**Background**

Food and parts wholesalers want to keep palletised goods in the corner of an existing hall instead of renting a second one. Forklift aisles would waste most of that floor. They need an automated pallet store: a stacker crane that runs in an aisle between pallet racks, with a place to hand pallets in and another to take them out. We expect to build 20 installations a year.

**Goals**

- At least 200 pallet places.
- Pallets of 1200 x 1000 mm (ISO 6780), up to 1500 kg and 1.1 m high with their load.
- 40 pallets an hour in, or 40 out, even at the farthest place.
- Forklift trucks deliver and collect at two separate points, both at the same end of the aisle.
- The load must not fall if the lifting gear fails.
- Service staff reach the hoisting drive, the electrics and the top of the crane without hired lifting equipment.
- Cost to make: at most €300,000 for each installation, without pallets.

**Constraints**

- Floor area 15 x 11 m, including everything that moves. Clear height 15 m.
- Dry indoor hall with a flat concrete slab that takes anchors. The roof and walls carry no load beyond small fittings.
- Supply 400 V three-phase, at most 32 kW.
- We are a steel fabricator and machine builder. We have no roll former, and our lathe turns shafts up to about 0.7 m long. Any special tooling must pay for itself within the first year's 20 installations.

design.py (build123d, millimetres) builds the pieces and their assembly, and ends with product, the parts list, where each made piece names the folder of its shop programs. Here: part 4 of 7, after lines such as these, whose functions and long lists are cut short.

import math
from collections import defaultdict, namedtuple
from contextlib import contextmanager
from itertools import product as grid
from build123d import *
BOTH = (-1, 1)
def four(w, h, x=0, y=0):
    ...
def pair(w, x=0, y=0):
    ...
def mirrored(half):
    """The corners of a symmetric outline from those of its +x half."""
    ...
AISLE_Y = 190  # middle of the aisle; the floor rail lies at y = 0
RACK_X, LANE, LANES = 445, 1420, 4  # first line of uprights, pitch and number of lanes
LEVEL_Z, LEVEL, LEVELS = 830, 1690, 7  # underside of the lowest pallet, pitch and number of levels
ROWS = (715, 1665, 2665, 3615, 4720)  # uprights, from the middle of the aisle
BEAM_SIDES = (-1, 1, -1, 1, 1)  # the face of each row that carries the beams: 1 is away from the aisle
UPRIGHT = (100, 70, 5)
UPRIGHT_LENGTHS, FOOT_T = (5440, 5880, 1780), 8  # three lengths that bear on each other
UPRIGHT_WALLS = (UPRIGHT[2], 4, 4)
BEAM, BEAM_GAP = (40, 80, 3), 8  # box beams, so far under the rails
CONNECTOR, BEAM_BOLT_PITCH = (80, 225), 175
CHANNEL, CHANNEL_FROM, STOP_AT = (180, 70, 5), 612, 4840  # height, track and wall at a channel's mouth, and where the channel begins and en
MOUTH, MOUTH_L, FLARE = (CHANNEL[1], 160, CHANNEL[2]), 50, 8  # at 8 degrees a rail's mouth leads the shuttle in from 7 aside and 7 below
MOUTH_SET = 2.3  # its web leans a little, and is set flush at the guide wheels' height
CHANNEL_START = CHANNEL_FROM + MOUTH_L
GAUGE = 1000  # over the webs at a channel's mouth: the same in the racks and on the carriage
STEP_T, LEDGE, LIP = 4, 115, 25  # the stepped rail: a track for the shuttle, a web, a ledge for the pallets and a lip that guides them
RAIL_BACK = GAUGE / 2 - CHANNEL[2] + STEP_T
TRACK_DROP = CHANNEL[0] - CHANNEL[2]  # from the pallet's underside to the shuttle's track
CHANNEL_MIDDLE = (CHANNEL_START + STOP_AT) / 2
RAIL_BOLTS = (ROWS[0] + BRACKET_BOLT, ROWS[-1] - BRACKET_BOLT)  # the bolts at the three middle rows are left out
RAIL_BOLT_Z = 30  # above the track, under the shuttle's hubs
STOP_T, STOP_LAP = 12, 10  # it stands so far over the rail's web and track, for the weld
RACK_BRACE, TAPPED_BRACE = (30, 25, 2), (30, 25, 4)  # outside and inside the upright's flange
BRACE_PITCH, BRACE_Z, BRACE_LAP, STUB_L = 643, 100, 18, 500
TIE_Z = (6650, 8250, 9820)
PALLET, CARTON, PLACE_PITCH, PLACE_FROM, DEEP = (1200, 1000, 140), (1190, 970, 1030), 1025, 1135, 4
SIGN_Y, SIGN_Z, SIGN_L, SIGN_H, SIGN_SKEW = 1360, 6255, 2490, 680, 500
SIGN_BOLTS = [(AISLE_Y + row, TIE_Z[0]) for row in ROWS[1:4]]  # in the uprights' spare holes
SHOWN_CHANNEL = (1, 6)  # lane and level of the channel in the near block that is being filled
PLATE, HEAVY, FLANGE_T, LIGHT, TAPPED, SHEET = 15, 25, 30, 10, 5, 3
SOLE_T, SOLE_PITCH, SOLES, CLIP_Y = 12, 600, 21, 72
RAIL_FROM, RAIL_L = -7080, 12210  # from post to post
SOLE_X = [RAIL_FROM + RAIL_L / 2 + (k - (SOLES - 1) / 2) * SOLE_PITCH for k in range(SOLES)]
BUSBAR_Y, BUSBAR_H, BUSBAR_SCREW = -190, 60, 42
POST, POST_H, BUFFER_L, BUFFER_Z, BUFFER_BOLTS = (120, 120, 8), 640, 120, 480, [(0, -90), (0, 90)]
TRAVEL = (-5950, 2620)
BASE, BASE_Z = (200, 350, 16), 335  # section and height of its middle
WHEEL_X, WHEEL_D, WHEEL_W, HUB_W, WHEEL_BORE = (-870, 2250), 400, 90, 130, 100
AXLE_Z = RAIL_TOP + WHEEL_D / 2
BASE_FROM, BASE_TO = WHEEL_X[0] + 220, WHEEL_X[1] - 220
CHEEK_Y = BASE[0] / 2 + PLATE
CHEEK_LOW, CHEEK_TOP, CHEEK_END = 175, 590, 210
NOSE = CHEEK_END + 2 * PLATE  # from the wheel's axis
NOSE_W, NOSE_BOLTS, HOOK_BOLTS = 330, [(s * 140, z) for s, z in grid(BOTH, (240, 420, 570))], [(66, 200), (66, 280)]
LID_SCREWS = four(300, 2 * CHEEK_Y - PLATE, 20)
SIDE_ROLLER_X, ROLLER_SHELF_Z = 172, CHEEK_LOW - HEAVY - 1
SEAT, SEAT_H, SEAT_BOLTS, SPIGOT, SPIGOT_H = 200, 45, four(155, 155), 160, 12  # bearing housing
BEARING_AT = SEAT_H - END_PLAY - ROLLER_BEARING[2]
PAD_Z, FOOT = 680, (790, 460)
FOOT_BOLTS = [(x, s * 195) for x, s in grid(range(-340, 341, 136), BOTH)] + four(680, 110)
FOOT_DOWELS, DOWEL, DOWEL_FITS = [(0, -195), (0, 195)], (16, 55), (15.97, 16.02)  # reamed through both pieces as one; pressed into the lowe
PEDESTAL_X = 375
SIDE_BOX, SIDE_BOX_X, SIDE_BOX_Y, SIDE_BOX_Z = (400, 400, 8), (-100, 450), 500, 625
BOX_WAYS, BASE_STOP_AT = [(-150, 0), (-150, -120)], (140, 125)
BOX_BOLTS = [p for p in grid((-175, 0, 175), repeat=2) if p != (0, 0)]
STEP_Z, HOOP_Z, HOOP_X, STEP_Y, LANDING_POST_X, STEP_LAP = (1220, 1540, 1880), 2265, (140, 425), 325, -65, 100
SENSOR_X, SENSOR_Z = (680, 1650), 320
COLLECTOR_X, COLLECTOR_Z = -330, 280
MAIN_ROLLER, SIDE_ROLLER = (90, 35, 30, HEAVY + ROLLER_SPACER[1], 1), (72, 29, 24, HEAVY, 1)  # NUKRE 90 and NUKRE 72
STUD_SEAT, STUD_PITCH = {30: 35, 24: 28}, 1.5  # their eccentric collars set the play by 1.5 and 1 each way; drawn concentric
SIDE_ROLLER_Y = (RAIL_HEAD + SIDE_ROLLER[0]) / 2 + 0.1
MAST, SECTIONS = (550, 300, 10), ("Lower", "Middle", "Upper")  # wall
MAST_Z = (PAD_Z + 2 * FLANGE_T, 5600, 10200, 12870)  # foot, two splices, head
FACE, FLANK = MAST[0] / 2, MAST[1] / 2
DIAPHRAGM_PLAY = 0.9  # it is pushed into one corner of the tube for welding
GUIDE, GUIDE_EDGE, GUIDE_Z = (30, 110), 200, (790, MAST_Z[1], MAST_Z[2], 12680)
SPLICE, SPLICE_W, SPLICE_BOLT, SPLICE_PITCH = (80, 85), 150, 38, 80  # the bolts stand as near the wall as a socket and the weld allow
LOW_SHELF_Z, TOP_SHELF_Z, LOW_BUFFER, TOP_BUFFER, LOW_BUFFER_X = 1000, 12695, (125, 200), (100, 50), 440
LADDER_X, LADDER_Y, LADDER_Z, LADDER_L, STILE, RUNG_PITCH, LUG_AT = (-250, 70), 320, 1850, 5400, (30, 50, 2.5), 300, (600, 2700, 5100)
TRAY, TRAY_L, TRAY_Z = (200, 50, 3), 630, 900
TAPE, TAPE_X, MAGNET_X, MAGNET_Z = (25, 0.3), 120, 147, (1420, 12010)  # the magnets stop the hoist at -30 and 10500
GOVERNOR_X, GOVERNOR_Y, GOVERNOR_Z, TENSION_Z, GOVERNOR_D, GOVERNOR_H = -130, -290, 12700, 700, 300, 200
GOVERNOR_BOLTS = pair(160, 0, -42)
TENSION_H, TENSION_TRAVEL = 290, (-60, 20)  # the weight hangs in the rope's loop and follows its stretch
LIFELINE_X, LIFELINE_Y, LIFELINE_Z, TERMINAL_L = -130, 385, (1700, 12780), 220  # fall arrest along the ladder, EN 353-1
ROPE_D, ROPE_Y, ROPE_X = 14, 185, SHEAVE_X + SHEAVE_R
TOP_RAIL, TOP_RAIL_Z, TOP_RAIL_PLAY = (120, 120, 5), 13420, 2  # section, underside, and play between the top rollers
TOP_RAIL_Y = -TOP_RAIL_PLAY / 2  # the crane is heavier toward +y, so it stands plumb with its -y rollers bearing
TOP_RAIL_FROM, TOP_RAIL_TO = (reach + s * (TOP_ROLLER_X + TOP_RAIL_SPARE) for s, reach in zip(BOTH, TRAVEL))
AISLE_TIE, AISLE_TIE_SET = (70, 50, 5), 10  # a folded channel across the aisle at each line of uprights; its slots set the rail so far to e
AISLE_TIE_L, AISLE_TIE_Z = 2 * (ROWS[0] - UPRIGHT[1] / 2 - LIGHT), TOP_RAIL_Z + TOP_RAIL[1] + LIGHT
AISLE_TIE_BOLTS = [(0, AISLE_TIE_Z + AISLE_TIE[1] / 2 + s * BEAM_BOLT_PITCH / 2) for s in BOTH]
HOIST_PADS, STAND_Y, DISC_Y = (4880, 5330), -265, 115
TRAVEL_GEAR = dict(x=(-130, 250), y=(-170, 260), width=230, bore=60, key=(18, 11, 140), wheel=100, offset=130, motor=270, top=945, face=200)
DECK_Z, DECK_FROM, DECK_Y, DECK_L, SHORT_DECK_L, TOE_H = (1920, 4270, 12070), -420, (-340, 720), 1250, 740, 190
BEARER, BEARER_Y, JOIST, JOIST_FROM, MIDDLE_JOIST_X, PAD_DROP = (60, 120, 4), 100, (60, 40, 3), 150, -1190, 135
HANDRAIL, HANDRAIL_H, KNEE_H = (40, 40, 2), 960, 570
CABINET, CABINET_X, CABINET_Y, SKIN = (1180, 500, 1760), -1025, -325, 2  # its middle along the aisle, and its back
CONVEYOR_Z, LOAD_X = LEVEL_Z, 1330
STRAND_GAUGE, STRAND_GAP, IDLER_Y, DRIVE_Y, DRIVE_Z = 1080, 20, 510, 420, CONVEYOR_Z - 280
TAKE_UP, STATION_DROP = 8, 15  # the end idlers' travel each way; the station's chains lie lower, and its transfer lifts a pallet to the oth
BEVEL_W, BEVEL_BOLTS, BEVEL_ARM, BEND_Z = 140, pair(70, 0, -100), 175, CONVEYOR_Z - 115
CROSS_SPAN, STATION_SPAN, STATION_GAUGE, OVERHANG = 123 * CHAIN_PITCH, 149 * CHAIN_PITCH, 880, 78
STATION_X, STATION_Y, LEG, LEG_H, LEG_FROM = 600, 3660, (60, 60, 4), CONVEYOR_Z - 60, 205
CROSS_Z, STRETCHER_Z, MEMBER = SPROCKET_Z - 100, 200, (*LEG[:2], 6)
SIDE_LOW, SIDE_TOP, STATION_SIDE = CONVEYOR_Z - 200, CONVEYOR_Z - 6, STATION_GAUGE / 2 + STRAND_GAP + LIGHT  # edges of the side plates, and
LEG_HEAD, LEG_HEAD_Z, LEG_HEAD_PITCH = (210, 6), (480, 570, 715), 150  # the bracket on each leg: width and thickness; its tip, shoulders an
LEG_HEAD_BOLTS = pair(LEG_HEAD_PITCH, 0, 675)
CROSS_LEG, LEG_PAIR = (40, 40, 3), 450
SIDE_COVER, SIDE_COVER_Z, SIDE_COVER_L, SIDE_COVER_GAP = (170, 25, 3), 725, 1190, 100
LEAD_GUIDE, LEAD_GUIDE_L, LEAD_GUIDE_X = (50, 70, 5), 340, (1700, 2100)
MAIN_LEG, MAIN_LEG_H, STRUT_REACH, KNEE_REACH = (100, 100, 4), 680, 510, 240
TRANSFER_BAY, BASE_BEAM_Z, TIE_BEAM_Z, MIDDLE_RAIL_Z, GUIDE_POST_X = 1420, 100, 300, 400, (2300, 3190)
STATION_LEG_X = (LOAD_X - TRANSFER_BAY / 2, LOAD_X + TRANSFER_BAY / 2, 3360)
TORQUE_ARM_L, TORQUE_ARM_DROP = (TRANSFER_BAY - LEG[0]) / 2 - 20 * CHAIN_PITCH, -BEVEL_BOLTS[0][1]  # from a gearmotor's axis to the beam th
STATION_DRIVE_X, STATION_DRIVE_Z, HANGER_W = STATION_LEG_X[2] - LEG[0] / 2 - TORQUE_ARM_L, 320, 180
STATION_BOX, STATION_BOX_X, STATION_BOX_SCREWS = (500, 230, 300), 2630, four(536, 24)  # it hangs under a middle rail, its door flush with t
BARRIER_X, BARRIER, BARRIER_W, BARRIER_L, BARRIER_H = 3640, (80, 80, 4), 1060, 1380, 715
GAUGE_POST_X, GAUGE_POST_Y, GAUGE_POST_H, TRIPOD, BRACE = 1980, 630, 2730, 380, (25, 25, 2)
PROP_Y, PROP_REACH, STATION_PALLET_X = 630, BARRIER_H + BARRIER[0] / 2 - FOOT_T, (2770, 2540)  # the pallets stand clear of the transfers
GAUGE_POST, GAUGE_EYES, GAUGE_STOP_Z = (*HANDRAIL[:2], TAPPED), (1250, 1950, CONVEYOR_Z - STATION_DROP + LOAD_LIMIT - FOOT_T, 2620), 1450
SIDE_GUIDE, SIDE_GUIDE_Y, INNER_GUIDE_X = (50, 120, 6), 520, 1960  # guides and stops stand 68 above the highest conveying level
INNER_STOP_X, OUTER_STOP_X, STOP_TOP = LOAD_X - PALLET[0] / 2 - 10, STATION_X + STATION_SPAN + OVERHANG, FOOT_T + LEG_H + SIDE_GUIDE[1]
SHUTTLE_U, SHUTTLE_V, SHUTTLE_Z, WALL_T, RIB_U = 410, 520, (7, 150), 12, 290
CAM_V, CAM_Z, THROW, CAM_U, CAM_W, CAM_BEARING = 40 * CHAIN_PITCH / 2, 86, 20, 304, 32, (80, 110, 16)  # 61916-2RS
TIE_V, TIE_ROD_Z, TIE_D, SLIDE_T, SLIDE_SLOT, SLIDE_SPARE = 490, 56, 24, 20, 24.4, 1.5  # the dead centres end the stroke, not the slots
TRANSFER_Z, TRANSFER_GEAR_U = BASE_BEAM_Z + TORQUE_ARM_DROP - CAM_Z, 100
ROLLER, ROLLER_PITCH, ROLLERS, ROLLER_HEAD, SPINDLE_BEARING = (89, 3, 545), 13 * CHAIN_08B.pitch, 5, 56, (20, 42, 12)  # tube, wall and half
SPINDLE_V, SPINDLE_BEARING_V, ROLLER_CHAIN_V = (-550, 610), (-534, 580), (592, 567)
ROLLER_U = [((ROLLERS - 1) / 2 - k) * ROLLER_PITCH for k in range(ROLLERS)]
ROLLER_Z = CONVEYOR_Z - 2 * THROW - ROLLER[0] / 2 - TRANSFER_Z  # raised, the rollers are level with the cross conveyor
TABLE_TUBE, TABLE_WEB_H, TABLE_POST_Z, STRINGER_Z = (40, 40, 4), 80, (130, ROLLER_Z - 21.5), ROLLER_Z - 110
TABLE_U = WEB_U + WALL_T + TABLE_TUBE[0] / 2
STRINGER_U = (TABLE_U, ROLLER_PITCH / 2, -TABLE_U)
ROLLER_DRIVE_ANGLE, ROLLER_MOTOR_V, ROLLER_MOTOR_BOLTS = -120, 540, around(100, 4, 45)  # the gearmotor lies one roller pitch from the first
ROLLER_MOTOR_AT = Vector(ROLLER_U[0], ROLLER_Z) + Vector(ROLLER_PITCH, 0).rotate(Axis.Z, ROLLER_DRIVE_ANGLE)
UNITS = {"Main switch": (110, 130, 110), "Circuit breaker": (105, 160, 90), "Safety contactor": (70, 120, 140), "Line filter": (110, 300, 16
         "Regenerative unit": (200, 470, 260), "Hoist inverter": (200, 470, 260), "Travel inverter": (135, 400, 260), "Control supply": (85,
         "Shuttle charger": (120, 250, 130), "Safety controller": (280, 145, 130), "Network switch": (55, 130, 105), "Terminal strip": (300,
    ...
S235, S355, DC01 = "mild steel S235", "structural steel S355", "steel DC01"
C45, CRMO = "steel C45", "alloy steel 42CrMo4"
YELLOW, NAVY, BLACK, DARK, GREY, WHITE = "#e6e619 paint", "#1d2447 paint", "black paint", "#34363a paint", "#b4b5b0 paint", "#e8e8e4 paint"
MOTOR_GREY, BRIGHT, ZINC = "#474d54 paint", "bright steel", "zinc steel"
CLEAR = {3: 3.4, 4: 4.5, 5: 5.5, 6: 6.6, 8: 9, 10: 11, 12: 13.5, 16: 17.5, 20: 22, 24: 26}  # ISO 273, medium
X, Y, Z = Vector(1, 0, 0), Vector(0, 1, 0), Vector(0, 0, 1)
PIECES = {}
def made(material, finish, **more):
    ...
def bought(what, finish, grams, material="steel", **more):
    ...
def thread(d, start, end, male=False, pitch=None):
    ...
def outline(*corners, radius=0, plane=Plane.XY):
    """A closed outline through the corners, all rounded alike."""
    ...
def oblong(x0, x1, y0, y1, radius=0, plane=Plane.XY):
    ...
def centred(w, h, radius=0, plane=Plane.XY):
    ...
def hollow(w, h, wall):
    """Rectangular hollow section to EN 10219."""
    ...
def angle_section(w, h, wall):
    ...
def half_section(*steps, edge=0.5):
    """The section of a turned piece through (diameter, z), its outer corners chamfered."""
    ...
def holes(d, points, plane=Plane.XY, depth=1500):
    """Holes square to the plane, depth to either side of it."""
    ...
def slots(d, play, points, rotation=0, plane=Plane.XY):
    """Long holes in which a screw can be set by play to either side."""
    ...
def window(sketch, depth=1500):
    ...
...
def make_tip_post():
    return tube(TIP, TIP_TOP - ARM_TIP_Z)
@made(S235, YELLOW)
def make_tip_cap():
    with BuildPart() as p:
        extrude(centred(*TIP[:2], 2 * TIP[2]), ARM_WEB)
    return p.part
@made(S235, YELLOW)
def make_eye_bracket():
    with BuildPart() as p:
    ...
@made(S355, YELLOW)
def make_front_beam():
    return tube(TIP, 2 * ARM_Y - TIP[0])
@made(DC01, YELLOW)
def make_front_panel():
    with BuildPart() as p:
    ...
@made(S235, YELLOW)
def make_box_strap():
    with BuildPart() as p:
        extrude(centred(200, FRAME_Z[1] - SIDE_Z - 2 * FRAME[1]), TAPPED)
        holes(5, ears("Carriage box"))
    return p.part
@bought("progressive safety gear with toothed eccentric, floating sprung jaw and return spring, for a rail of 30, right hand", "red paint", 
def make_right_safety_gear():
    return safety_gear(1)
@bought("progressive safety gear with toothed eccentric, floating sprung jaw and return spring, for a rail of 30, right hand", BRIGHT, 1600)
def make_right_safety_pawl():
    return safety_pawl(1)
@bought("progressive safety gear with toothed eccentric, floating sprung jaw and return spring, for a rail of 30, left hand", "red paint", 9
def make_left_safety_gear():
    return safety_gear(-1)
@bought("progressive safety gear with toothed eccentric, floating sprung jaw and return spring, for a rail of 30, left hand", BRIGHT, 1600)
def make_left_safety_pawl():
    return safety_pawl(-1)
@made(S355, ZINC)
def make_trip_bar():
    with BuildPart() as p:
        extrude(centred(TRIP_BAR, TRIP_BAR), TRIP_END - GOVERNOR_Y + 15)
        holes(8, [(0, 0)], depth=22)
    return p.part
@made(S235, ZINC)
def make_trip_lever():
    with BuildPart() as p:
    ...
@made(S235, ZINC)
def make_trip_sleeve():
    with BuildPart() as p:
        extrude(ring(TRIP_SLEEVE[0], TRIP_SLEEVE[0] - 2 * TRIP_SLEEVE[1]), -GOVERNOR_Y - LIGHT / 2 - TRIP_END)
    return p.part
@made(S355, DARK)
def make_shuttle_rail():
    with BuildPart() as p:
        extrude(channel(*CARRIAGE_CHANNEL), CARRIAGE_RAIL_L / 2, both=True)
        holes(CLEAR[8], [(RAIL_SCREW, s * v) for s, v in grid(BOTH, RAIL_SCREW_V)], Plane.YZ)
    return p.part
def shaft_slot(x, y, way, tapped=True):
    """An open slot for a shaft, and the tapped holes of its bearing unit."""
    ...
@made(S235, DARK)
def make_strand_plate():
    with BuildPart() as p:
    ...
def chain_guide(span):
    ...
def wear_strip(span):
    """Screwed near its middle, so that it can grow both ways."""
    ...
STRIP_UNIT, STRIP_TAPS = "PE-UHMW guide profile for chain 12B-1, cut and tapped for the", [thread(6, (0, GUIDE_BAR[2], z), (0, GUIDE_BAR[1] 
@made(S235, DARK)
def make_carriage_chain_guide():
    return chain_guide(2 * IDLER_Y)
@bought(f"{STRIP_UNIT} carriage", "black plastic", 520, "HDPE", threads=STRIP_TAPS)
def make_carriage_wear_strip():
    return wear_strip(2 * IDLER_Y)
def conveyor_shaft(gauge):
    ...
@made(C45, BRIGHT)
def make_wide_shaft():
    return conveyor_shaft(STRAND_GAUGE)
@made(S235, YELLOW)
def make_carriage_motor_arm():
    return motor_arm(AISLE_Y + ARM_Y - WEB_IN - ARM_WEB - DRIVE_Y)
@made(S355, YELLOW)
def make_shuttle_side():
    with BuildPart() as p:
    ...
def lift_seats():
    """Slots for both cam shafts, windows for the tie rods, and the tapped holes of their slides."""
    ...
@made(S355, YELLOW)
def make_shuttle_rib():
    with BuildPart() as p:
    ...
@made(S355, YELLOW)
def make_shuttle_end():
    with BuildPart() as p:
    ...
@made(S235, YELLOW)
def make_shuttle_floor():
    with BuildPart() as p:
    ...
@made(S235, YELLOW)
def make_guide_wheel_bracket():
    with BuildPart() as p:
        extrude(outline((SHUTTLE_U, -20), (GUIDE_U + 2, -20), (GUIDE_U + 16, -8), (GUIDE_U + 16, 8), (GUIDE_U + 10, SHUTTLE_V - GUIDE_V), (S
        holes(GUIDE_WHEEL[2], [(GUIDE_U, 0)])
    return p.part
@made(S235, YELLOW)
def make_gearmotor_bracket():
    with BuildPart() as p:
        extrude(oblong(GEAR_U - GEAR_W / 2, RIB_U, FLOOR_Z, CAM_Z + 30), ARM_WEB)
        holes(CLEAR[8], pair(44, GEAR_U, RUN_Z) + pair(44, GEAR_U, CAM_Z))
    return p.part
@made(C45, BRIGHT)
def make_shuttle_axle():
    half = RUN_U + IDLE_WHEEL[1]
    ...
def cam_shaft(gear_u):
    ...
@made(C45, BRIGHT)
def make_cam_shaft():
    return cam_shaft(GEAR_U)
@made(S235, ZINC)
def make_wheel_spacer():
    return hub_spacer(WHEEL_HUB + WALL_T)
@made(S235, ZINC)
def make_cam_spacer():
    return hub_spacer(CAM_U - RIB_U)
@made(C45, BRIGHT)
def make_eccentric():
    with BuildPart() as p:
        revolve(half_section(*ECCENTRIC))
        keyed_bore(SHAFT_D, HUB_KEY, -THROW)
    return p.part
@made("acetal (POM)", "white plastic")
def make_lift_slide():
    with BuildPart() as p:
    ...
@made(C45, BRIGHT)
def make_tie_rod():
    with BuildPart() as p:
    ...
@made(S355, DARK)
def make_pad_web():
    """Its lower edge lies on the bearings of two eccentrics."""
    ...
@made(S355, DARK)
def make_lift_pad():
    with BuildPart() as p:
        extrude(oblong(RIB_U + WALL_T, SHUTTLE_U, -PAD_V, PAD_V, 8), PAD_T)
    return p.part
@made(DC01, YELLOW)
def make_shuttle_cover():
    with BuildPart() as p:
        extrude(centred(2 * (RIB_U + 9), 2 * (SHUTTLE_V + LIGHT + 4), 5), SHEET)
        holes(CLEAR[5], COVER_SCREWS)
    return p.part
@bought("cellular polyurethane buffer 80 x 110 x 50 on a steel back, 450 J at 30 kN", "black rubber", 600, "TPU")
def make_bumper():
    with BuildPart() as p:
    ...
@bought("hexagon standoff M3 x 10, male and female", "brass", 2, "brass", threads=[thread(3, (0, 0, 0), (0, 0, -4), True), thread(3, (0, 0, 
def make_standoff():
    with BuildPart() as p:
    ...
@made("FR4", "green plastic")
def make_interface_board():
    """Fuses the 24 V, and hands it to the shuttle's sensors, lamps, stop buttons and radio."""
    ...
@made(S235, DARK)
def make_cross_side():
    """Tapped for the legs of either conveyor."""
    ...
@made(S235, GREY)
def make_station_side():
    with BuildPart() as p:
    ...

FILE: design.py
@made(S235, GREY)
def make_drive_hanger():
    """Welded under a station's side, it carries a bearing of the drive shaft."""
    with BuildPart() as p:
        extrude(oblong(-HANGER_W / 2, HANGER_W / 2, -40, SIDE_LOW - STATION_DROP - STATION_DRIVE_Z), LIGHT)
        fillet(p.edges().filter_by(Axis.Z).group_by(Axis.Y)[0], 20)
        shaft_slot(0, 0, -1)
    return p.part


@made(S235, GREY)
def make_cross_chain_guide():
    return chain_guide(CROSS_SPAN)


@bought(f"{STRIP_UNIT} cross conveyor", "black plastic", 1300, "HDPE", threads=STRIP_TAPS)
def make_cross_wear_strip():
    return wear_strip(CROSS_SPAN)


@made(S235, GREY)
def make_station_chain_guide():
    return chain_guide(STATION_SPAN)


@bought(f"{STRIP_UNIT} station", "black plastic", 1600, "HDPE", threads=STRIP_TAPS)
def make_station_wear_strip():
    return wear_strip(STATION_SPAN)


def member(gauge):
    """Tapped in its middle for a sensor."""
    middle, top = gauge / 2 + STRAND_GAP, Plane.XZ.offset(-MEMBER[1] / 2)
    with BuildPart() as p:
        extrude(hollow(*MEMBER), 2 * middle)
        holes(5, ears("Flat sensor", 0, middle), top, 10)
    return p.part


@made(S235, GREY)
def make_cross_member():
    return member(STRAND_GAUGE)


@made(S235, GREY)
def make_station_member():
    return member(STATION_GAUGE)


def side_guide(start):
    with BuildPart() as p:
        extrude(angle_section(*SIDE_GUIDE), (OUTER_STOP_X - start) / 2, both=True)
    return p.part


@made(S235, WHITE)
def make_outer_side_guide():
    """It also stops the pallet that comes over the transfer."""
    return side_guide(INNER_STOP_X)


@made(S235, WHITE)
def make_inner_side_guide():
    return side_guide(INNER_GUIDE_X)


@made(S235, WHITE)
def make_inner_pallet_stop():
    """A bridge over the chains; it lines the pallet up with the cross conveyor."""
    side = STATION_GAUGE / 2 + STRAND_GAP + LIGHT
    with BuildPart() as p:
        extrude(oblong(-PROP_Y - 25, PROP_Y + 25, CROSS_Z + 30, STOP_TOP, 10), PLATE)
        window(oblong(-side, side, CROSS_Z, CONVEYOR_Z - STATION_DROP + 8))
        window(oblong(SIDE_GUIDE_Y, PROP_Y + 25, CROSS_Z, STOP_TOP))  # the cross conveyor begins here
    return p.part


@made(S235, DARK)
def make_outer_pallet_stop():
    with BuildPart() as p:
        extrude(outline((STATION_GAUGE / 2, CROSS_Z - 30), (SIDE_GUIDE_Y + 5, CROSS_Z - 30), (SIDE_GUIDE_Y + 5, STOP_TOP), (390, STOP_TOP), (390, CONVEYOR_Z - 30), radius=8), PLATE)
    return p.part

@made(S235, GREY)
def make_cross_stretcher():
    return tube(HANDRAIL, STRAND_GAUGE + 2 * (STRAND_GAP + LIGHT - CROSS_LEG[1]))


@made(S235, GREY)
def make_cross_leg():
    return tube(CROSS_LEG, SIDE_LOW - FOOT_T)


@made(S235, GREY)
def make_leg_head():
    """Welded to a leg and bolted to the conveyor's side."""
    (w, t), (tip, shoulder, top) = LEG_HEAD, LEG_HEAD_Z
    with BuildPart() as p:
        extrude(outline(*mirrored([(CROSS_LEG[0] / 2 + 5, tip), (w / 2, shoulder), (w / 2, top)]), radius=10), t)
        holes(CLEAR[10], LEG_HEAD_BOLTS)
    return p.part


@made(S235, WHITE)
def make_side_cover():
    with BuildPart() as p:
        extrude(angle_section(*SIDE_COVER), SIDE_COVER_L / 2, both=True)
    return p.part


@made(S235, WHITE)
def make_lead_guide():
    """It keeps a pallet straight as it leaves the carriage."""
    with BuildPart() as p:
        extrude(angle_section(*LEAD_GUIDE), LEAD_GUIDE_L / 2, both=True)
    return p.part


@made(S235, GREY)
def make_station_stretcher():
    return tube(LEG, 2 * STATION_SIDE)


@made(S235, WHITE)
def make_leg_tie():
    return tube(LEG, TRANSFER_BAY - (MAIN_LEG[0] + LEG[0]) / 2)


@made(S235, GREY)
def make_middle_rail():
    """Tapped from below for the control cabinet."""
    start = STATION_LEG_X[1] + LEG[0] / 2
    with BuildPart() as p:
        extrude(hollow(*LEG), STATION_LEG_X[2] - LEG[0] / 2 - start)
        holes(6, [(y, STATION_BOX_X + x - start) for x, y in STATION_BOX_SCREWS], Plane.XZ.offset(LEG[1] / 2), 10)
    return p.part


@made(S235, GREY)
def make_guide_post():
    return tube(HANDRAIL, FOOT_T + LEG_H - MIDDLE_RAIL_Z - LEG[1] / 2)


@made(S235, GREY)
def make_knee_brace():
    return mitred(HANDRAIL, math.hypot(KNEE_REACH, KNEE_REACH), 45, -45)


@made(S235, GREY)
def make_main_leg():
    return tube(MAIN_LEG, MAIN_LEG_H)


@made(S235, DARK)
def make_leg_cap():
    with BuildPart() as p:
        extrude(centred(*MAIN_LEG[:2], 2 * MAIN_LEG[2]), FOOT_T)
    return p.part


@made(S235, GREY, folder="rack_foot")
def make_main_foot():
    return make_rack_foot()


@made(S235, GREY)
def make_station_strut():
    """It takes the push of a pallet that runs against the inner stop."""
    return mitred(LEG, math.hypot(STRUT_REACH, STRUT_REACH), -45, 45)


@made(S235, GREY)
def make_conveyor_leg():
    return tube(LEG, LEG_H)


@made(S235, GREY)
def make_leg_foot():
    with BuildPart() as p:
        extrude(centred(150, 90, 8), FOOT_T)
        holes(CLEAR[12], pair(108))
    return p.part


@made(C45, BRIGHT)
def make_narrow_shaft():
    return conveyor_shaft(STATION_GAUGE)


@made(S235, GREY)
def make_torque_arm():
    with BuildPart() as p:
        extrude(oblong(-TORQUE_ARM_L, 55, -TORQUE_ARM_DROP - 20, 20 - TORQUE_ARM_DROP), LIGHT)
        holes(CLEAR[10], BEVEL_BOLTS)
    return p.part


@made(S235, GREY)
def make_station_motor_arm():
    """The gearmotor hangs from its shaft, motor down."""
    with BuildPart() as p:
        extrude(outline((78, 52), (122, 52), (BEVEL_ARM, -78), (BEVEL_ARM, -122), (78, -122)), LIGHT)
        holes(CLEAR[10], [(-y, x) for x, y in BEVEL_BOLTS])
    return p.part


# ---- Transfers: five driven rollers on a table that four eccentrics lift between the station's chains
ROLLER_UNIT = "pallet conveyor roller 89 x 3 with two sprockets 08B-1 of 18 teeth, ball bearings and a tapped spindle of 20"


@made(S355, GREY)
def make_transfer_cheek():
    """It stands on two stretchers and carries the bearings of both cam shafts."""
    half = (TRANSFER_BAY + LEG[0]) / 2 - 2 * LEG[2]
    with BuildPart() as p:
        extrude(oblong(-half, half, BASE_BEAM_Z + LEG[1] / 2 - TRANSFER_Z, SHUTTLE_Z[1], 3), WALL_T)
        lift_seats()
    return p.part


@made(C45, BRIGHT)
def make_transfer_shaft():
    return cam_shaft(TRANSFER_GEAR_U)


@made(S355, DARK)
def make_table_web():
    """Its lower edge lies on the bearings of two eccentrics, and its ears are screwed to the tie rods."""
    edge, past = CAM_Z - THROW + CAM_BEARING[1] / 2, LIGHT + TABLE_TUBE[0] + 5
    with BuildPart() as p:
        extrude(oblong(SPINDLE_V[0] - past, SPINDLE_V[1] + past, edge, edge + TABLE_WEB_H, 5), WALL_T)
        for s in BOTH:
            block(s * TIE_V - TIE_D, s * TIE_V + TIE_D, TIE_ROD_Z - 22, edge + 10, 0, WALL_T, 5)
        holes(CLEAR[12], pair(2 * TIE_V, 0, TIE_ROD_Z))
    return p.part


@made(S235, GREY)
def make_table_post():
    return tube(TABLE_TUBE, TABLE_POST_Z[1] - TABLE_POST_Z[0])


@made(S235, GREY)
def make_table_stringer():
    """Tapped for the sensor that finds a pallet on the table."""
    with BuildPart() as p:
        extrude(hollow(*TABLE_TUBE), SPINDLE_V[1] - SPINDLE_V[0])
        holes(5, ears("Flat sensor", 0, SPINDLE_V[1]), Plane.XZ.offset(-TABLE_TUBE[1] / 2), 10)
    return p.part


@made(S235, GREY)
def make_roller_cheek():
    half = TABLE_U + TABLE_TUBE[0] / 2 + 8
    with BuildPart() as p:
        extrude(oblong(-half, half, STRINGER_Z - 28, ROLLER_Z + 22, 8), LIGHT)
        holes(CLEAR[10], [(u, ROLLER_Z) for u in ROLLER_U])
    return p.part


@made(S235, GREY)
def make_roller_motor_plate():
    """Welded between two stringers; the gearmotor slides in its slots to tension the chain."""
    left, right = (ROLLER_MOTOR_AT.X - u - s * TABLE_TUBE[0] / 2 for u, s in zip(STRINGER_U, BOTH))
    with BuildPart() as p:
        extrude(oblong(left, right, -75, 75, 5), LIGHT)
        slots(CLEAR[8], 3, ROLLER_MOTOR_BOLTS, -ROLLER_DRIVE_ANGLE)
        window(oblong(-20, 20, -100, 22, 18))  # the shaft comes in from below
    return p.part


def spindle_outline(d, play=0):
    """Diameters along a roller's spindle, with a step for each bearing."""
    _, outer, wide = SPINDLE_BEARING
    return [(size, v + s * (wide / 2 + play)) for v in SPINDLE_BEARING_V for size, s in ((d, -1), (outer + play, -1), (outer + play, 1), (d, 1))]


@bought(ROLLER_UNIT, BRIGHT, 3000, threads=[thread(10, (0, 0, v), (0, 0, v - 20 * s)) for v, s in zip(SPINDLE_V, BOTH)])
def make_roller_spindle():
    d, (a, b) = SPINDLE_BEARING[0], SPINDLE_V
    with BuildPart() as p:
        revolve(half_section((0, a), (d, a), *spindle_outline(d), (d, b), (0, b)))
        for v in SPINDLE_V:
            holes(10, [(0, 0)], Plane.XY.offset(v), 22)
    return p.part


@bought(ROLLER_UNIT, ZINC, 8500)
def make_transfer_roller():
    (d, wall, half), bore, tip = ROLLER, SPINDLE_BEARING[0] + 1, SPINDLE_V[1] - 6
    seats, room = spindle_outline(bore, 0.06), [(bore, 25 - half), (d - 2 * wall, 25 - half), (d - 2 * wall, half - 10), (bore, half - 10)]
    with BuildPart() as p:
        revolve(half_section((ROLLER_HEAD, tip), (ROLLER_HEAD, half), (d, half), (d, -half), (bore, -half), *seats[:4], *room, *seats[4:], (bore, tip), edge=0))
        for v in ROLLER_CHAIN_V:
            small_sprocket(v, ROLLER_HEAD - 6)
    return p.part


@made(S235, YELLOW)
def make_barrier_post():
    return tube(BARRIER, BARRIER_H - FOOT_T)


@made(S235, YELLOW)
def make_barrier_top():
    return tube(BARRIER, BARRIER_L)


@made(S235, YELLOW)
def make_barrier_rail():
    return tube(BARRIER, BARRIER_W - BARRIER[0])


@made(S235, GREY)
def make_barrier_prop():
    return mitred(HANDRAIL, math.hypot(PROP_REACH, PROP_REACH), -45, 45)


@made(S235, WHITE)
def make_gauge_post():
    with BuildPart() as p:
        extrude(hollow(*GAUGE_POST), GAUGE_POST_H)
        holes(5, [ear for z in GAUGE_EYES for ear in ears("Light barrier", 0, z)], Plane.XZ.offset(HANDRAIL[0] / 2), 8)
        holes(17, [(0, z) for z in (*GAUGE_EYES, 60)], Plane.XZ.offset(HANDRAIL[0] / 2), 8)  # cable ways
        for d, points in ((5, ears("Stop box", 0, GAUGE_STOP_Z)), (17, [(0, GAUGE_STOP_Z)])):
            holes(d, points, Plane.XZ.offset(-HANDRAIL[0] / 2), 8)
    return p.part


@bought("cable grommet for a hole of 17", "black rubber", 1, "rubber EPDM")
def make_post_grommet():
    return turned((14, -5), (17, -5), (17, 0), (22, 0), (22, 2), (14, 2), edge=0)


@made(S235, WHITE)
def make_gauge_arm():
    return tube(BRACE, 220)


@made(S235, WHITE)
def make_tripod_leg():
    return mitred(BRACE, math.hypot(TRIPOD, TRIPOD), -45, 45)


# ---- Places, bodies, joins and order of assembly
PLACES, BODIES = defaultdict(list), defaultdict(list, ground=[])
JOINS, JOINTS, COUPLES, STOPS, DRIVES, FOLLOWERS, CABLES, MOUNTED = [], [], [], [], [], [], [], []
BENCHES = [[]]  # the steps of the whole, and of each group that is being built aside
CARRIER = ["ground"]


def facing(origin, z, x=None):
    """A place whose own z and x point the given ways; on a wall its y points up."""
    return Plane(origin, x_dir=(X if abs(z.Z) > 0.9 else Z.cross(z)) if x is None else x, z_dir=z).location


def lengthwise(x, y, z):
    """A plate drawn in x and z, its thickness from y toward -y."""
    return facing((x, y, z), -Y)


def crosswise(x, y, z):
    """A plate drawn in y and z, its thickness from x toward +x."""
    return facing((x, y, z), X)


def flank(side, inner, t, x=0, y=0, z=0):
    """One of a pair of lengthwise plates, its inner face so far from y."""
    return lengthwise(x, y + side * (inner + t / 2) + t / 2, z)


def end(side, inner, t, x=0, y=0, z=0):
    """One of a pair of crosswise plates, its inner face so far from x."""
    return crosswise(x + side * (inner + t / 2) - t / 2, y, z)


def normal(place):
    return Plane(place).z_dir


def put(piece, place, body=None):
    PLACES[piece].append(place)
    name = f"{piece}-{len(PLACES[piece])}"
    BODIES[body or CARRIER[-1]].append(name)
    return name


def step(names, way, travel=300):
    """way: the side that the copies come from, a list of moves from their place outward, or how they are put on in place."""
    if isinstance(way, str):
        BENCHES[-1].append({"put": names, "in_place": way})
    elif isinstance(way, list):
        BENCHES[-1].append({"put": names, "path": way})
    else:
        BENCHES[-1].append({"put": names, "from": way, "travel": travel} if BENCHES[-1] else {"put": names})


def join(name, **joins):
    for kind, others in joins.items():
        JOINS.extend([name, other, kind] for other in ([others] if isinstance(others, str) else others))


def fit(piece, place, way=Z, travel=300, body=None, **joins):
    """One copy in a step of its own."""
    name = put(piece, place, body)
    step([name], way, travel)
    join(name, **joins)
    return name


def fit_all(piece, places, way=Z, travel=300, body=None, **joins):
    """Several copies that don't touch, in one step."""
    names = [put(piece, place, body) for place in places]
    step(names, way, travel)
    for name in names:
        join(name, **joins)
    return names


def fit_unit(parts, place, way, travel=300):
    """The parts of one bought unit, each on its body."""
    names = [put(piece, place, body) for piece, body in parts.items()]
    step(names, way, travel)
    return names

def screw(d, length, kind="Bolt", grade=""):
    """Enters a standard screw among the pieces, and gives its name."""
    piece = f"{kind} M{d}x{length}"
    PIECES[piece] = {"bought": {"Bolt": "ISO4017", "Cap screw": "ISO4762", "Set screw": "ISO4026"}[kind] + f" M{d}x{length} {grade}".rstrip()}
    return piece


def screws(d, length, face, points, kind="Bolt", body=None, travel=0, singly=False, grade=""):
    """Screws whose heads bear on the face, of class 8.8 unless a grade is given; all screws and nuts go in with thread locker, which isn't listed"""
    for some in [[p] for p in points] if singly else [points]:
        fit_all(screw(d, length, kind, grade), [face * Pos(*p) for p in some], normal(face), travel or length + 5, body)


def nuts(d, face, points=((0, 0),), body=None, piece=None, way=None):
    piece = piece or f"Nut M{d}"
    PIECES.setdefault(piece, {"bought": f"ISO4032 M{d}"})
    return fit_all(piece, [face * Pos(*p) for p in points], way or normal(face), 1.5 * d if d > 5 else 60, body)


@contextmanager
def group(name, way=Z, travel=300, body=None):
    """What is built aside, and then goes in as one."""
    BENCHES.append([])
    with on(body or CARRIER[-1]):
        yield
    steps = BENCHES.pop()
    BENCHES[-1].append({"group": name, "steps": steps})
    step([f"@{name}"], way, travel)


@contextmanager
def on(body):
    CARRIER.append(body)
    yield
    CARRIER.pop()


def hinge(name, place, axis=None, **more):
    """A body that turns on the present one, about the place's z."""
    JOINTS.append({"name": name, "type": "hinge", "on": CARRIER[-1], "moves": name, "at": place.position, "axis": axis or normal(place), **more})
    return name


def slide(name, at, axis, reach, **more):
    JOINTS.append({"name": name, "type": "slide", "on": CARRIER[-1], "moves": name, "at": at, "axis": axis, "range": reach, **more})
    return name


def stop(joint, at, *between):
    STOPS.append({"joint": joint, "at": at, "between": between})


def couple(follows, drive, *between, **how):
    COUPLES.append({"follows": follows, "drive": drive, **({"between": between} if between else {}), **how})


def next_body(piece):
    return f"{piece.lower()} {len(PLACES[piece]) + 1}"


def fit_roller(piece, size, place, way=None, rolls=None):
    """A stud roller on the face, with its nut behind the plate; rolls: the joint that turns it, and its track."""
    body = hinge(next_body(piece), place * Pos(0, 0, size[4] + size[1] / 2))
    _, roller = fit_unit({f"{piece} stud": None, piece: body}, place, way or normal(place), 70)
    nuts(size[2], place * Pos(0, 0, -size[3]) * Rot(180, 0, 0), piece=f"{piece} nut" if size[2] in STUD_SEAT else None)
    if rolls:
        couple(body, rolls[0], roller, rolls[1], friction=True)
    return body, roller


def fit_bearing(piece, place, inner, outer, way=None):
    """inner, outer: the body of each ring, and the copy that it sits on."""
    rings = fit_unit({f"{piece} inner ring": inner[0], f"{piece} outer ring": outer[0]}, place, way or normal(place), 350)
    for name, (_, seat) in zip(rings, (inner, outer)):
        if seat:
            join(name, press=seat)
    return rings


def mount(piece, place, travel=150, **how):
    name = fit(piece, place, normal(place), travel)
    screws(5, 8, place * Pos(0, 0, SHEET), ears(piece), "Cap screw", **how)
    return name


def mount_on_skin(piece, place, t=SKIN):
    """The sheet is too thin for a thread, so nuts lie behind it."""
    fit(piece, place, normal(place), 150)
    screws(5, 12, place * Pos(0, 0, SHEET), ears(piece), "Cap screw")
    nuts(5, place * Pos(0, 0, -t) * Rot(180, 0, 0), ears(piece))


def mount_in_panel(piece, place, t):
    fit(piece, place, normal(place), 60)
    fit("Panel nut", place * Pos(0, 0, -t) * Rot(180, 0, 0), -normal(place), 35)


def mount_stop(place):
    with group(next_body("Stop box"), normal(place), 100):
        fit("Stop box", place)
        fit("Emergency stop", place * Pos(0, 0, UNITS["Stop box"][2]), normal(place), 40)
    screws(5, 8, place * Pos(0, 0, SHEET), ears("Stop box"), "Cap screw")


def retain(washer, d, length, place, body=None, travel=40):
    """A washer and a bolt on the end of a shaft."""
    fit(washer, place, normal(place), travel, body)
    screws(d, length, place * Pos(0, 0, WASHERS[washer][2]), [(0, 0)], body=body, travel=max(travel, length + 5))


def slanted(start, way):
    """A bar from start along a slanted way, its own x on the upper side."""
    way = way.normalized()
    return facing(start, way, (Z - way * way.Z).normalized())


def fit_mouths(out, ends):
    """out: the way that the rails end, along y. ends: each rail, the side of the lane that it lies on, and the lower outer corner of its end."""
    for hand, name in zip(BOTH, ("Right", "Left")):
        way, some = mouth_way(hand), [(rail, edge, corner) for rail, edge, corner in ends if edge * out == hand]
        if not some:
            continue
        root = Plane(Z * (MOUTH_L / way.Z * (hand < 0)), x_dir=Y.cross(way), z_dir=way).location.inverse()
        mouths = fit_all(f"{name} channel mouth", [facing(corner, Y * edge, X * -edge) * Pos(-MOUTH_SET, 0) * root for _, edge, corner in some], Y * out, 60)
        for mouth, (rail, *_) in zip(mouths, some):
            join(mouth, weld=rail)


UPRIGHT_X = [RACK_X - k * LANE for k in range(LANES + 1)]
RAIL_LINES = list(grid(range(LANES), range(LEVELS), BOTH))  # lane, level and edge, in each block


def on_line(piece, side, line):
    return f"{piece}-{RAIL_LINES.index(line) + 1 + len(RAIL_LINES) * (side > 0)}"


def row_web(side, row):
    """The outer face of the webs in a row of uprights: its y, and the way that it looks."""
    out = side * BEAM_SIDES[row]
    return AISLE_Y + side * ROWS[row] + out * UPRIGHT[1] / 2, out


def bolt_webs(d, length, side, row, part, points):
    web, out = row_web(side, row)
    screws(d, length, facing((0, web - out * UPRIGHT_WALLS[part], 0), Y * -out), [(out * x + a, z) for x, (a, z) in grid(UPRIGHT_X, points)])


def raise_uprights(side, row):
    (web, out), y, splices = row_web(side, row), AISLE_Y + side * ROWS[row], range(1, upright_parts(row))
    feet = fit_all("Rack foot", [Pos(x, y, 0) for x in UPRIGHT_X])
    MOUNTED.extend(feet)
    for part, piece in enumerate(("Lower upright", "Upper upright", "Top upright" if row else "Aisle upright")[:upright_parts(row)]):
        lengths = fit_all(piece, [facing((x, web, upright_z(part)), Z, X * -out) for x in UPRIGHT_X])
        if part == 0:
            for length, foot in zip(lengths, feet):
                join(length, weld=foot)
    fit_all("Fish plate", [facing((x, web, upright_z(k)), Y * out) for x, k in grid(UPRIGHT_X, splices)], Y * out, 30)
    for part in range(upright_parts(row)):
        bolt_webs(10, 20, side, row, part, fish_bolts(part, splices))


def brace_uprights(side):
    """The braces lie by turns outside and inside the uprights' rear flanges, so that one bolt takes both that meet at a node; a tall frame's top strut lies on the front flanges."""
    braces, nodes = defaultdict(list), defaultdict(dict)

    def brace(piece, inside, start, end, flange=-1, bolts=2):
        a, b = (Vector(0, AISLE_Y + side * ROWS[row], z) for row, z in (start, end))
        way, out = (b - a).normalized(), -flange if inside else flange
        face = flange * (UPRIGHT[0] / 2 - inside * UPRIGHT_WALLS[upright_part(a.Z)])
        braces[out] += [put(piece, facing(a + X * (x + face), way, X.cross(way) * out)) for x in UPRIGHT_X]
        for node in (a, b)[:bolts]:
            nodes[flange][node.Y, node.Z] = nodes[flange].get((node.Y, node.Z), UPRIGHT[0] / 2) + RACK_BRACE[2] * (not inside)

    for row in (0, 2):
        heights = brace_nodes(upright_parts(row))
        zigzag = [(row + 1 - k % 2, z) for k, z in enumerate(heights)]
        brace("Rack strut", True, (row, BRACE_Z), zigzag[0])
        for k, ends in enumerate(zip(zigzag, zigzag[1:])):
            brace(("Rack diagonal", "Tapped diagonal")[k % 2], k % 2, *ends)
        if row == 0:
            brace("Rack strut", True, (row, heights[-1]), zigzag[-1], flange=1)
        else:
            brace("Diagonal stub", True, zigzag[-1], (row + 1, heights[-1] + BRACE_PITCH), bolts=1)
    for z, (piece, row) in grid(TIE_Z, (("Inner row tie", 1), ("Outer row tie", 3))):
        brace(piece, False, (row, z), (row + 1, z))
    for out, names in braces.items():
        step(names, X * out, 30)
    for flange, heads in nodes.items():
        fit_all(screw(8, 16), [facing((x + flange * head, y, z), X * flange) for x, ((y, z), head) in grid(UPRIGHT_X, heads.items())], X * flange, 50)


def hang_beams(side, row):
    web, out = row_web(side, row)
    plates = fit_all("Beam connector", [facing((x, web, beam_z(k)), Y * out) for x, k in grid(UPRIGHT_X, range(LEVELS))], Y * out, 30)
    beams = fit_all("Rack beam", [crosswise(UPRIGHT_X[-1] - UPRIGHT[0] / 2, web + out * (LIGHT + BEAM[0] / 2), beam_z(k)) for k in range(LEVELS)], Y * out, 30)
    tops = [(lane_x(n) + e * RAIL_BACK, AISLE_Y + side * ROWS[row], LEVEL_Z + k * LEVEL - STEP_T) for n, k, e in RAIL_LINES]
    brackets = fit_all("Rail bracket", [facing(top, -Z, Y * e) for top, (*_, e) in zip(tops, RAIL_LINES)], Y * -out, 30)
    for plate, beam in zip(plates, beams * len(UPRIGHT_X)):
        join(plate, weld=beam)
    for bracket, (_, k, _) in zip(brackets, RAIL_LINES):
        join(bracket, weld=beams[k])
    for part in (0, 1):
        bolt_webs(12, 25, side, row, part, beam_bolts(part))


def lay_channels(side):
    lines, middle = [(lane_x(n), LEVEL_Z + k * LEVEL, e) for n, k, e in RAIL_LINES], AISLE_Y + side * CHANNEL_MIDDLE
    webs = [(x + e * (RAIL_BACK - STEP_T), z - TRACK_DROP, e) for x, z, e in lines]
    rails = fit_all("Channel rail", [facing((x + e * STEP_T, middle, z - STEP_T), Y * -e, Z) for x, z, e in webs], Z, 200)
    ledges = fit_all("Rail ledge", [facing((x + e * (RAIL_BACK + LEDGE + STEP_T), middle, z - STEP_T), Y * -e, Z) for x, z, e in lines], Z, 200)
    stops = fit_all("Channel stop", [facing((x, AISLE_Y + side * (STOP_AT + STOP_T / 2) - e * STOP_T / 2, z), Y * e) for x, z, e in webs], Y * side, 30)
    for rail, *others in zip(rails, ledges, stops):
        join(rail, weld=others)
    fit_mouths(-side, [(rail, e, (x + e * GAUGE / 2, AISLE_Y + side * CHANNEL_START, z - CHANNEL[0])) for rail, (x, z, e) in zip(rails, lines)])
    for edge in BOTH:
        fit_all(screw(8, 16), [facing((x, AISLE_Y + side * y, z + RAIL_BOLT_Z), X * -e) for (x, z, e), y in grid(webs, RAIL_BOLTS) if e == edge], X * -edge, 250)


def hang_top_rail():
    """The ties are bolted between the two blocks like beams. The rail goes in from the aisle's mouth, between the top rollers, and is set over the floor rail; until then the mast is guyed."""
    rows = [row_web(side, 0) for side in BOTH]
    for x in UPRIGHT_X:
        with group(next_body("Aisle tie")):
            tie = fit("Aisle tie", Pos(x, AISLE_Y, AISLE_TIE_Z))
            for web, out in rows:
                fit("Beam connector", facing((x, web, AISLE_TIE_Z + AISLE_TIE[1] / 2), Y * out), Y * -out, 30, weld=tie)
    for side in BOTH:
        bolt_webs(12, 25, side, 0, 2, AISLE_TIE_BOLTS)
    with group("top rail", [Z * -2, X * (TOP_RAIL_TO - TOP_RAIL_FROM)]):
        rail = fit("Top rail", crosswise(TOP_RAIL_FROM, TOP_RAIL_Y, TOP_RAIL_Z + TOP_RAIL[1] / 2))
        fit_all("Beam connector", [Pos(x, TOP_RAIL_Y, AISLE_TIE_Z - LIGHT) for x in UPRIGHT_X], Z, 30, weld=rail)
    face, bolts = Pos(0, TOP_RAIL_Y, AISLE_TIE_Z + AISLE_TIE[2]), [(x, s * BEAM_BOLT_PITCH / 2) for x, s in grid(UPRIGHT_X, BOTH)]
    fit_all("Wheel washer", [face * Pos(*p) for p in bolts], Z, 70)
    screws(12, 25, face * Pos(0, 0, WASHERS["Wheel washer"][2]), bolts, travel=70)


def erect_racks():
    """Feet and sole plates are shimmed level and anchored; shims, anchors and the site's fence are left out, and the works' welds on beams and rails are listed in place"""
    for side in BOTH:
        for row in range(len(ROWS)):
            raise_uprights(side, row)
        brace_uprights(side)
        for row in range(len(ROWS)):
            hang_beams(side, row)
        lay_channels(side)
    hang_top_rail()
    fit("Sign board", crosswise(RACK_X + UPRIGHT[0] / 2, SIGN_Y, SIGN_Z), X)
    screws(8, 16, crosswise(RACK_X + UPRIGHT[0] / 2 + SHEET, 0, 0), SIGN_BOLTS)


def stock_racks():
    """Both blocks are full but for three places in one channel"""
    for s, deep in grid(BOTH, range(DEEP)):
        y = PLACE_FROM + deep * PLACE_PITCH
        cells = [cell for cell in grid(range(LANES), range(LEVELS)) if cell != SHOWN_CHANNEL or s > 0 or deep == DEEP - 1]
        places = [Pos(lane_x(n), AISLE_Y + s * y, LEVEL_Z + k * LEVEL) for n, k in cells]
        pallets = fit_all("Pallet", places, Z, 100)
        cartons = fit_all("Carton", [p * Pos(0, 0, PALLET[2]) for p in places], Z, 40)
        for cell, pallet, carton in zip(cells, pallets, cartons):
            join(pallet, rests=[on_line("Rail ledge", s, (*cell, e)) for e in BOTH])
            join(carton, rests=pallet)


def lay_track():
    MOUNTED.extend(fit_all("Sole plate", [Pos(x, 0, 0) for x in SOLE_X]))
    fit("Floor rail", crosswise(RAIL_FROM, 0, SOLE_T))
    fit_all("Rail clip", [Pos(x, s * CLIP_Y, SOLE_T) * Rot(0, 0, 90 - 90 * s) for x, s in grid(SOLE_X, BOTH)], Z, 60)
    screws(10, 30, Pos(0, 0, SOLE_T + 20), [(x, s * CLIP_Y) for x, s in grid(SOLE_X, BOTH)])
    fit("Busbar", crosswise(RAIL_FROM, BUSBAR_Y, SOLE_T))
    screws(6, 12, Pos(0, BUSBAR_Y - BUSBAR_SCREW, SOLE_T + 4), [(x, 0) for x in SOLE_X[::2]], "Cap screw")
    for s, wheel, reach in zip(BOTH, WHEEL_X, TRAVEL):
        x = wheel + reach + s * (NOSE + BUFFER_L + POST[0] / 2)
        MOUNTED.append(fit("Post foot", Pos(x, 0, 0), X * s))
        fit("End post", Pos(x, 0, FLANGE_T) * Rot(0, 0, 90 - 90 * s), weld=MOUNTED[-1])
        pad = fit("End buffer", facing((x - s * POST[0] / 2, 0, BUFFER_Z), X * -s), X * -s)
        screws(12, 30, facing((x - s * (POST[0] / 2 - POST[2]), 0, BUFFER_Z), X * s), BUFFER_BOLTS, "Cap screw", travel=150)
        stop("travel", reach, pad.replace("End buffer", "Nose plate"), pad)


def fit_housing(face, shaft, body, cap="Blind cap"):
    """A roller bearing in its housing, between a seal and a cap."""
    out = normal(face)
    with group(next_body("Bearing housing"), out, 400):
        housing = fit("Bearing housing", face)
        fit("Inner seal", face * Pos(0, 0, -SPIGOT_H), -out, 40, press=housing)
    fit_bearing("Roller bearing", face * Pos(0, 0, BEARING_AT), (body, shaft), (None, None))
    top = face * Pos(0, 0, SEAT_H + PLATE)
    lid = fit(cap, top * Rot(180, 0, 0), out)
    if cap == "Open cap":
        fit("Outer seal", top * Rot(180, 0, 0), out, press=lid)
    screws(12, 75, top, SEAT_BOLTS)


def fit_key(piece, key, d, shaft, place, at, body, way=None):
    return fit(piece, place * Pos(0, d / 2 - key_depth(key), at), way or Plane(place).y_dir, 30, body, press=shaft)


def fit_gearmotor(name, g, axis, shaft, key, body, ratio):
    """The hollow shaft goes over the key, and a bolt draws it against the shoulder."""
    start, out = hub_ends(g)
    fit_key(key, g["key"], g["bore"], shaft, axis, (start + out) / 2, body)
    place = axis * Pos(0, 0, g["face"])
    spin = hinge(f"{name.lower()} rotor", place * motor_plane(g).location)
    parts = {"gear case": None, "gear output": body, "motor stator": None, "motor rotor": spin, "brake": None, "encoder": None, "fan cowl": None}
    _, output, stator, rotor, *_ = fit_unit({f"{name} {part}": b for part, b in parts.items()}, place, Y, 400)
    retain("Shaft washer", 20, 45, axis * Pos(0, 0, out), body)
    couple(spin, body, rotor, output, ratio=ratio, unit=True)
    return [stator, rotor]


def weld_base(ends):
    beam = fit("Base beam", crosswise(BASE_FROM, 0, BASE_Z))
    for s, frame in zip(BOTH, ends):
        for e in BOTH:
            cheek = fit("Wheel cheek", frame * flank(e, BASE[0] / 2, PLATE), Y * (e * s), weld=beam)
            for piece in ("End flange", "Lower end flange"):
                fit(piece, frame * facing((CHEEK_END + (1 - e) * PLATE / 2, 0, 0), X * e), X * s, weld=cheek)
    fit("Torque bracket", crosswise(WHEEL_X[0] - TRAVEL_GEAR["x"][0], TRAVEL_GEAR["face"], AXLE_Z), Y, weld="Wheel cheek-1")
    sides = [fit("Pedestal side", flank(s, BASE[0] / 2, PLATE), Y * s, weld=beam) for s in BOTH]
    walls = fit_all("Pedestal end", [end(s, PEDESTAL_X, PLATE) for s in BOTH], weld=[beam, *sides])
    fit("Pedestal top", Pos(0, 0, PAD_Z), weld=sides + walls)
    fit("Tension shelf", Pos(GOVERNOR_X, GOVERNOR_Y, TENSION_Z - TENSION_H - PLATE), -Y, weld=sides[0])
    fit_all("Sensor plate", [facing((x, BASE[0] / 2, SENSOR_Z), Y) for x in SENSOR_X], Y, weld=beam)
    stubs = fit_all("Box stub", [facing((x, CHEEK_Y, SIDE_BOX_Z - 60), Y) for x in (-20, 240)], Y, weld=sides[1])
    box = fit("Side box", crosswise(SIDE_BOX_X[0], SIDE_BOX_Y, SIDE_BOX_Z), Y, weld=stubs)
    fit("Box back", crosswise(SIDE_BOX_X[0] - LIGHT, SIDE_BOX_Y, SIDE_BOX_Z), -X, weld=box)
    fit("Box rim", crosswise(SIDE_BOX_X[1], SIDE_BOX_Y, SIDE_BOX_Z), X, weld=box)
    panel = fit("Step panel", flank(1, STEP_OUT, SHEET), Y, weld=box)
    guard = fit("Guard post", Pos(HOOP_X[1], STEP_OUT + HANDRAIL[0] / 2, BOX_TOP - STEP_LAP), Y, weld=box)
    posts = fit_all("Hoop post", [Pos(x, STEP_Y, BOX_TOP) for x in HOOP_X], weld=box)
    fit_all("Hoop rail", [crosswise(HOOP_X[0] + HANDRAIL[0] / 2, STEP_Y, z) for z in (STEP_Z[-1], HOOP_Z - HANDRAIL[0] / 2)], Y, 100, weld=posts)
    rungs = fit_all("Step rung", [lengthwise(HOOP_X[1], STEP_OUT, z) for z in STEP_Z], X, weld=[guard, posts[1]])
    corner = fit("Landing post", Pos(LANDING_POST_X, STEP_Y, BOX_TOP), weld=box)
    bearers = [fit("Step rung", lengthwise(x, STEP_OUT, STEP_Z[1]), weld=[panel, post]) for x, post in ((HOOP_X[0], posts[0]), (LANDING_POST_X, corner))]
    fit("Landing", Pos(0, 0, LANDING_Z), weld=[*bearers, rungs[1]], travel=200)


def fit_governor():
    place = lengthwise(GOVERNOR_X, GOVERNOR_Y, GOVERNOR_Z)
    fit_unit({"Governor": None, "Governor pulley": hinge("governor pulley", place)}, place, -Y)
    screws(12, 25, Pos(GOVERNOR_X, GOVERNOR_Y, GOVERNOR_Z - GOVERNOR_H + 10), GOVERNOR_BOLTS)


def fit_tension_weight():
    """Weight and pulley hang in the governor rope, and pull each of its runs with 170 N."""
    place = lengthwise(GOVERNOR_X, GOVERNOR_Y, TENSION_Z)
    body = slide("tension weight", place.position, Z, TENSION_TRAVEL, holds_by="load")
    with on(body):
        pulley = hinge("tension pulley", place)
    guide, weight, _ = fit_unit({"Tension guide": None, "Tension weight": body, "Tension pulley": pulley}, place, -Y)
    screws(12, 25, Pos(GOVERNOR_X, GOVERNOR_Y, TENSION_Z - TENSION_H + 10), GOVERNOR_BOLTS)
    for at in TENSION_TRAVEL:
        stop(body, at, weight, guide)


def build_base():
    ends = [Pos(WHEEL_X[0], 0, 0) * Rot(0, 0, 180), Pos(WHEEL_X[1], 0, 0)]
    with group("base", Z, 1000):
        weld_base(ends)
        for s, frame, name in zip(BOTH, ends, ("drive wheel", "front wheel")):
            x = frame.position.X
            axis = facing((x, 0, AXLE_Z), Y)
            hinge(name, axis)
            with group(f"{name} on its axle", X * s, 500, name):
                wheel = fit("Travel wheel", axis)
                axle = fit("Drive axle" if s < 0 else "Idle axle", axis, Y, 400, press=wheel)
            couple(name, "travel", wheel, "Floor rail-1", friction=True)
            for e in BOTH:
                fit_housing(facing((x, e * CHEEK_Y, AXLE_Z), Y * e), axle, name, "Open cap" if s < 0 < e else "Blind cap")
            fit("Wheel lid", frame * Pos(0, 0, CHEEK_TOP))
            screws(8, 16, frame * Pos(0, 0, CHEEK_TOP + SHEET), LID_SCREWS)
            with group(f"nose at the {name}", X * s):
                nose = fit("Nose plate", frame * crosswise(NOSE - PLATE, 0, 0))
                fit("Roller shelf", frame * Pos(0, 0, ROLLER_SHELF_Z), X * -s, weld=nose)
                fit_all("Slot cover", [frame * flank(e, BASE[0] / 2, PLATE) for e in BOTH], X * -s, weld=nose)
                for e in BOTH:
                    fit_roller("Side roller", SIDE_ROLLER, frame * facing((SIDE_ROLLER_X, e * SIDE_ROLLER_Y, ROLLER_SHELF_Z), -Z))
            screws(12, 40, frame * crosswise(NOSE, 0, 0), NOSE_BOLTS)
        motor = fit_gearmotor("Travel", TRAVEL_GEAR, facing((WHEEL_X[0], 0, AXLE_Z), Y), "Drive axle-1", "Axle key", "drive wheel", 12.3)
        screws(16, 45, crosswise(WHEEL_X[0] - TRAVEL_GEAR["x"][0] + PLATE, TRAVEL_GEAR["face"], AXLE_Z), TORQUE_BOLTS)
        DRIVES.append({"joint": "travel", "by": motor, "rated": 4170, "peak": 7500, "speed": 2500, "brake": True})  # 71.5 N m x 12.3 x 0.95 on a radius of 0.2 m
        fit_all("Dowel", [Pos(x, y, PAD_Z + 3) for x, y in FOOT_DOWELS], press="Pedestal top-1")
        for piece, x in zip(("Data link", "Distance laser"), SENSOR_X):
            mount(piece, facing((x, CHEEK_Y, SENSOR_Z), Y))  # partner and reflector hang on the building's wall and are left out
        mount_earthed("Busbar collector", lengthwise(COLLECTOR_X, -CHEEK_Y, COLLECTOR_Z), (130, 0), "Pedestal side-1", singly=True)
        fit_all("Box grommet", [facing((SIDE_BOX_X[0] - LIGHT, SIDE_BOX_Y + y, SIDE_BOX_Z + z), -X) for y, z in BOX_WAYS], -X, 30, press="Box back-1")
        mount("Base terminals", crosswise(SIDE_BOX_X[0], SIDE_BOX_Y, SIDE_BOX_Z), travel=700)
        mount_stop(facing((SIDE_BOX_X[0] - LIGHT, SIDE_BOX_Y + BASE_STOP_AT[0], SIDE_BOX_Z + BASE_STOP_AT[1]), -X))
        cover = crosswise(SIDE_BOX_X[1] + LIGHT, SIDE_BOX_Y, SIDE_BOX_Z)
        fit("Box cover", cover, X)
        screws(10, 20, cover * Pos(0, 0, SHEET), BOX_BOLTS)
        fit_tension_weight()
    for s, frame in zip(BOTH, ends):
        for e in BOTH:
            fit("Rail hook", frame * facing((NOSE + (1 - e) * PLATE / 2, 0, 0), X * e), [Y * (25 * e * s), X * (100 * s), Z * 500])
        screws(16, 35, frame * crosswise(NOSE + PLATE, 0, 0), mirrored(HOOK_BOLTS))


def weld_splice(shell, z):
    for s in BOTH:
        fit("Splice block", facing((s * FACE, 0, z), Y * -s), X * s, weld=shell)


def bolt_splice(z):
    """Nuts of class 10; the bolts are tightened to 70% of their yield load, so that the joint stays shut when the crane brakes."""
    bolts = four(2 * (FACE + SPLICE_BOLT), SPLICE_PITCH)
    screws(24, 200, Pos(0, 0, z + SPLICE[1]), bolts, singly=True, grade="10.9")
    nuts(24, facing((0, 0, z - SPLICE[1]), -Z), bolts)


def raise_mast(k):
    name, (low, high) = SECTIONS[k], MAST_Z[k:k + 2]
    with group(f"{name.lower()} mast section", Z, 1500):
        shell = fit(f"{name} mast", Pos(0, 0, low))
        if k:
            weld_splice(shell, low)
        else:
            foot = fit("Mast foot", Pos(0, 0, low - FLANGE_T), -Z, weld=shell)
            fit("Cable tray", Pos(-FACE, 0, TRAY_Z) * Rot(0, 0, 90), -X, weld=shell)
            shelf = fit("Buffer shelf", Pos(0, 0, LOW_SHELF_Z), X, weld=shell)
            fit("Buffer rib", lengthwise(FACE, PLATE / 2, LOW_SHELF_Z), X, weld=[shell, shelf, foot])
        weld_splice(shell, high - SPLICE[1])
        fit("Diaphragm", Pos(DIAPHRAGM_PLAY / 2, DIAPHRAGM_PLAY / 2, high - PLATE / 2), weld=shell)
        for y in (s * (GUIDE_EDGE - GUIDE[1] / 2) for s in BOTH):
            rail = fit(f"{name} guide rail", Pos(FACE + GUIDE[0] / 2, y, GUIDE_Z[k]), X, weld=shell)  # welded on with the sections bolted together
            if k < 2:
                fit("Dowel", Pos(FACE + GUIDE[0] / 2, y, high - DOWEL[1] / 2), press=rail)
        if pads := [z for z in (*HOIST_PADS, *(z - PAD_DROP for z in DECK_Z)) if low < z < high]:
            fit_all("Mast pad", [facing((-FACE, 0, z), -X) for z in pads], -X, weld=shell)
        lugs = [z for z in (LADDER_Z + n * LADDER_L + at for n, at in grid(range(2), LUG_AT)) if low < z < high]
        inner = (LADDER_X[1] - LADDER_X[0] - STILE[0]) / 2 - LIGHT
        fit_all("Ladder lug", [end(s, inner, LIGHT, sum(LADDER_X) / 2, 0, z) for s, z in grid(BOTH, lugs)], Y, weld=shell)
        for z, way, piece in zip(LIFELINE_Z, (1, -1), ("Lifeline tensioner", "Lifeline absorber")):
            if low < z < high:
                fit("Lifeline lug", crosswise(LIFELINE_X - LIGHT / 2, 0, z), Y, weld=shell)
                eye = facing((LIFELINE_X, LIFELINE_Y, z), X, Y * way)
                fit(piece, eye, Y, 100)
                screws(12, 40, eye * Pos(0, 0, 12), [(0, 0)])
                nuts(12, eye * Rot(180, 0, 0) * Pos(0, 0, 12))
        if k == 0:
            mount("Limit magnet", facing((MAGNET_X, FLANK, MAGNET_Z[0]), Y))
        if k == 2:
            shelf = fit("Top shelf", Pos(0, 0, TOP_SHELF_Z), X, weld=shell)
            fit_all("Top rib", [flank(s, 110, LIGHT, FACE, 0, TOP_SHELF_Z + PLATE) for s in BOTH], X, weld=[shell, shelf])
            fit("Governor shelf", Pos(GOVERNOR_X, GOVERNOR_Y, GOVERNOR_Z - GOVERNOR_H - PLATE), -Y, weld=shell)
            fit("Top buffer", facing((ROPE_X, 0, TOP_SHELF_Z), -Z), -Z, 50)
            fit_governor()
            mount("Limit magnet", facing((MAGNET_X, FLANK, MAGNET_Z[1]), Y))
    if k:
        bolt_splice(low)
    else:
        screws(24, 60, Pos(0, 0, low), FOOT_BOLTS, singly=True)
        fit("Low buffer", Pos(LOW_BUFFER_X, 0, LOW_SHELF_Z + PLATE), Z, 50)
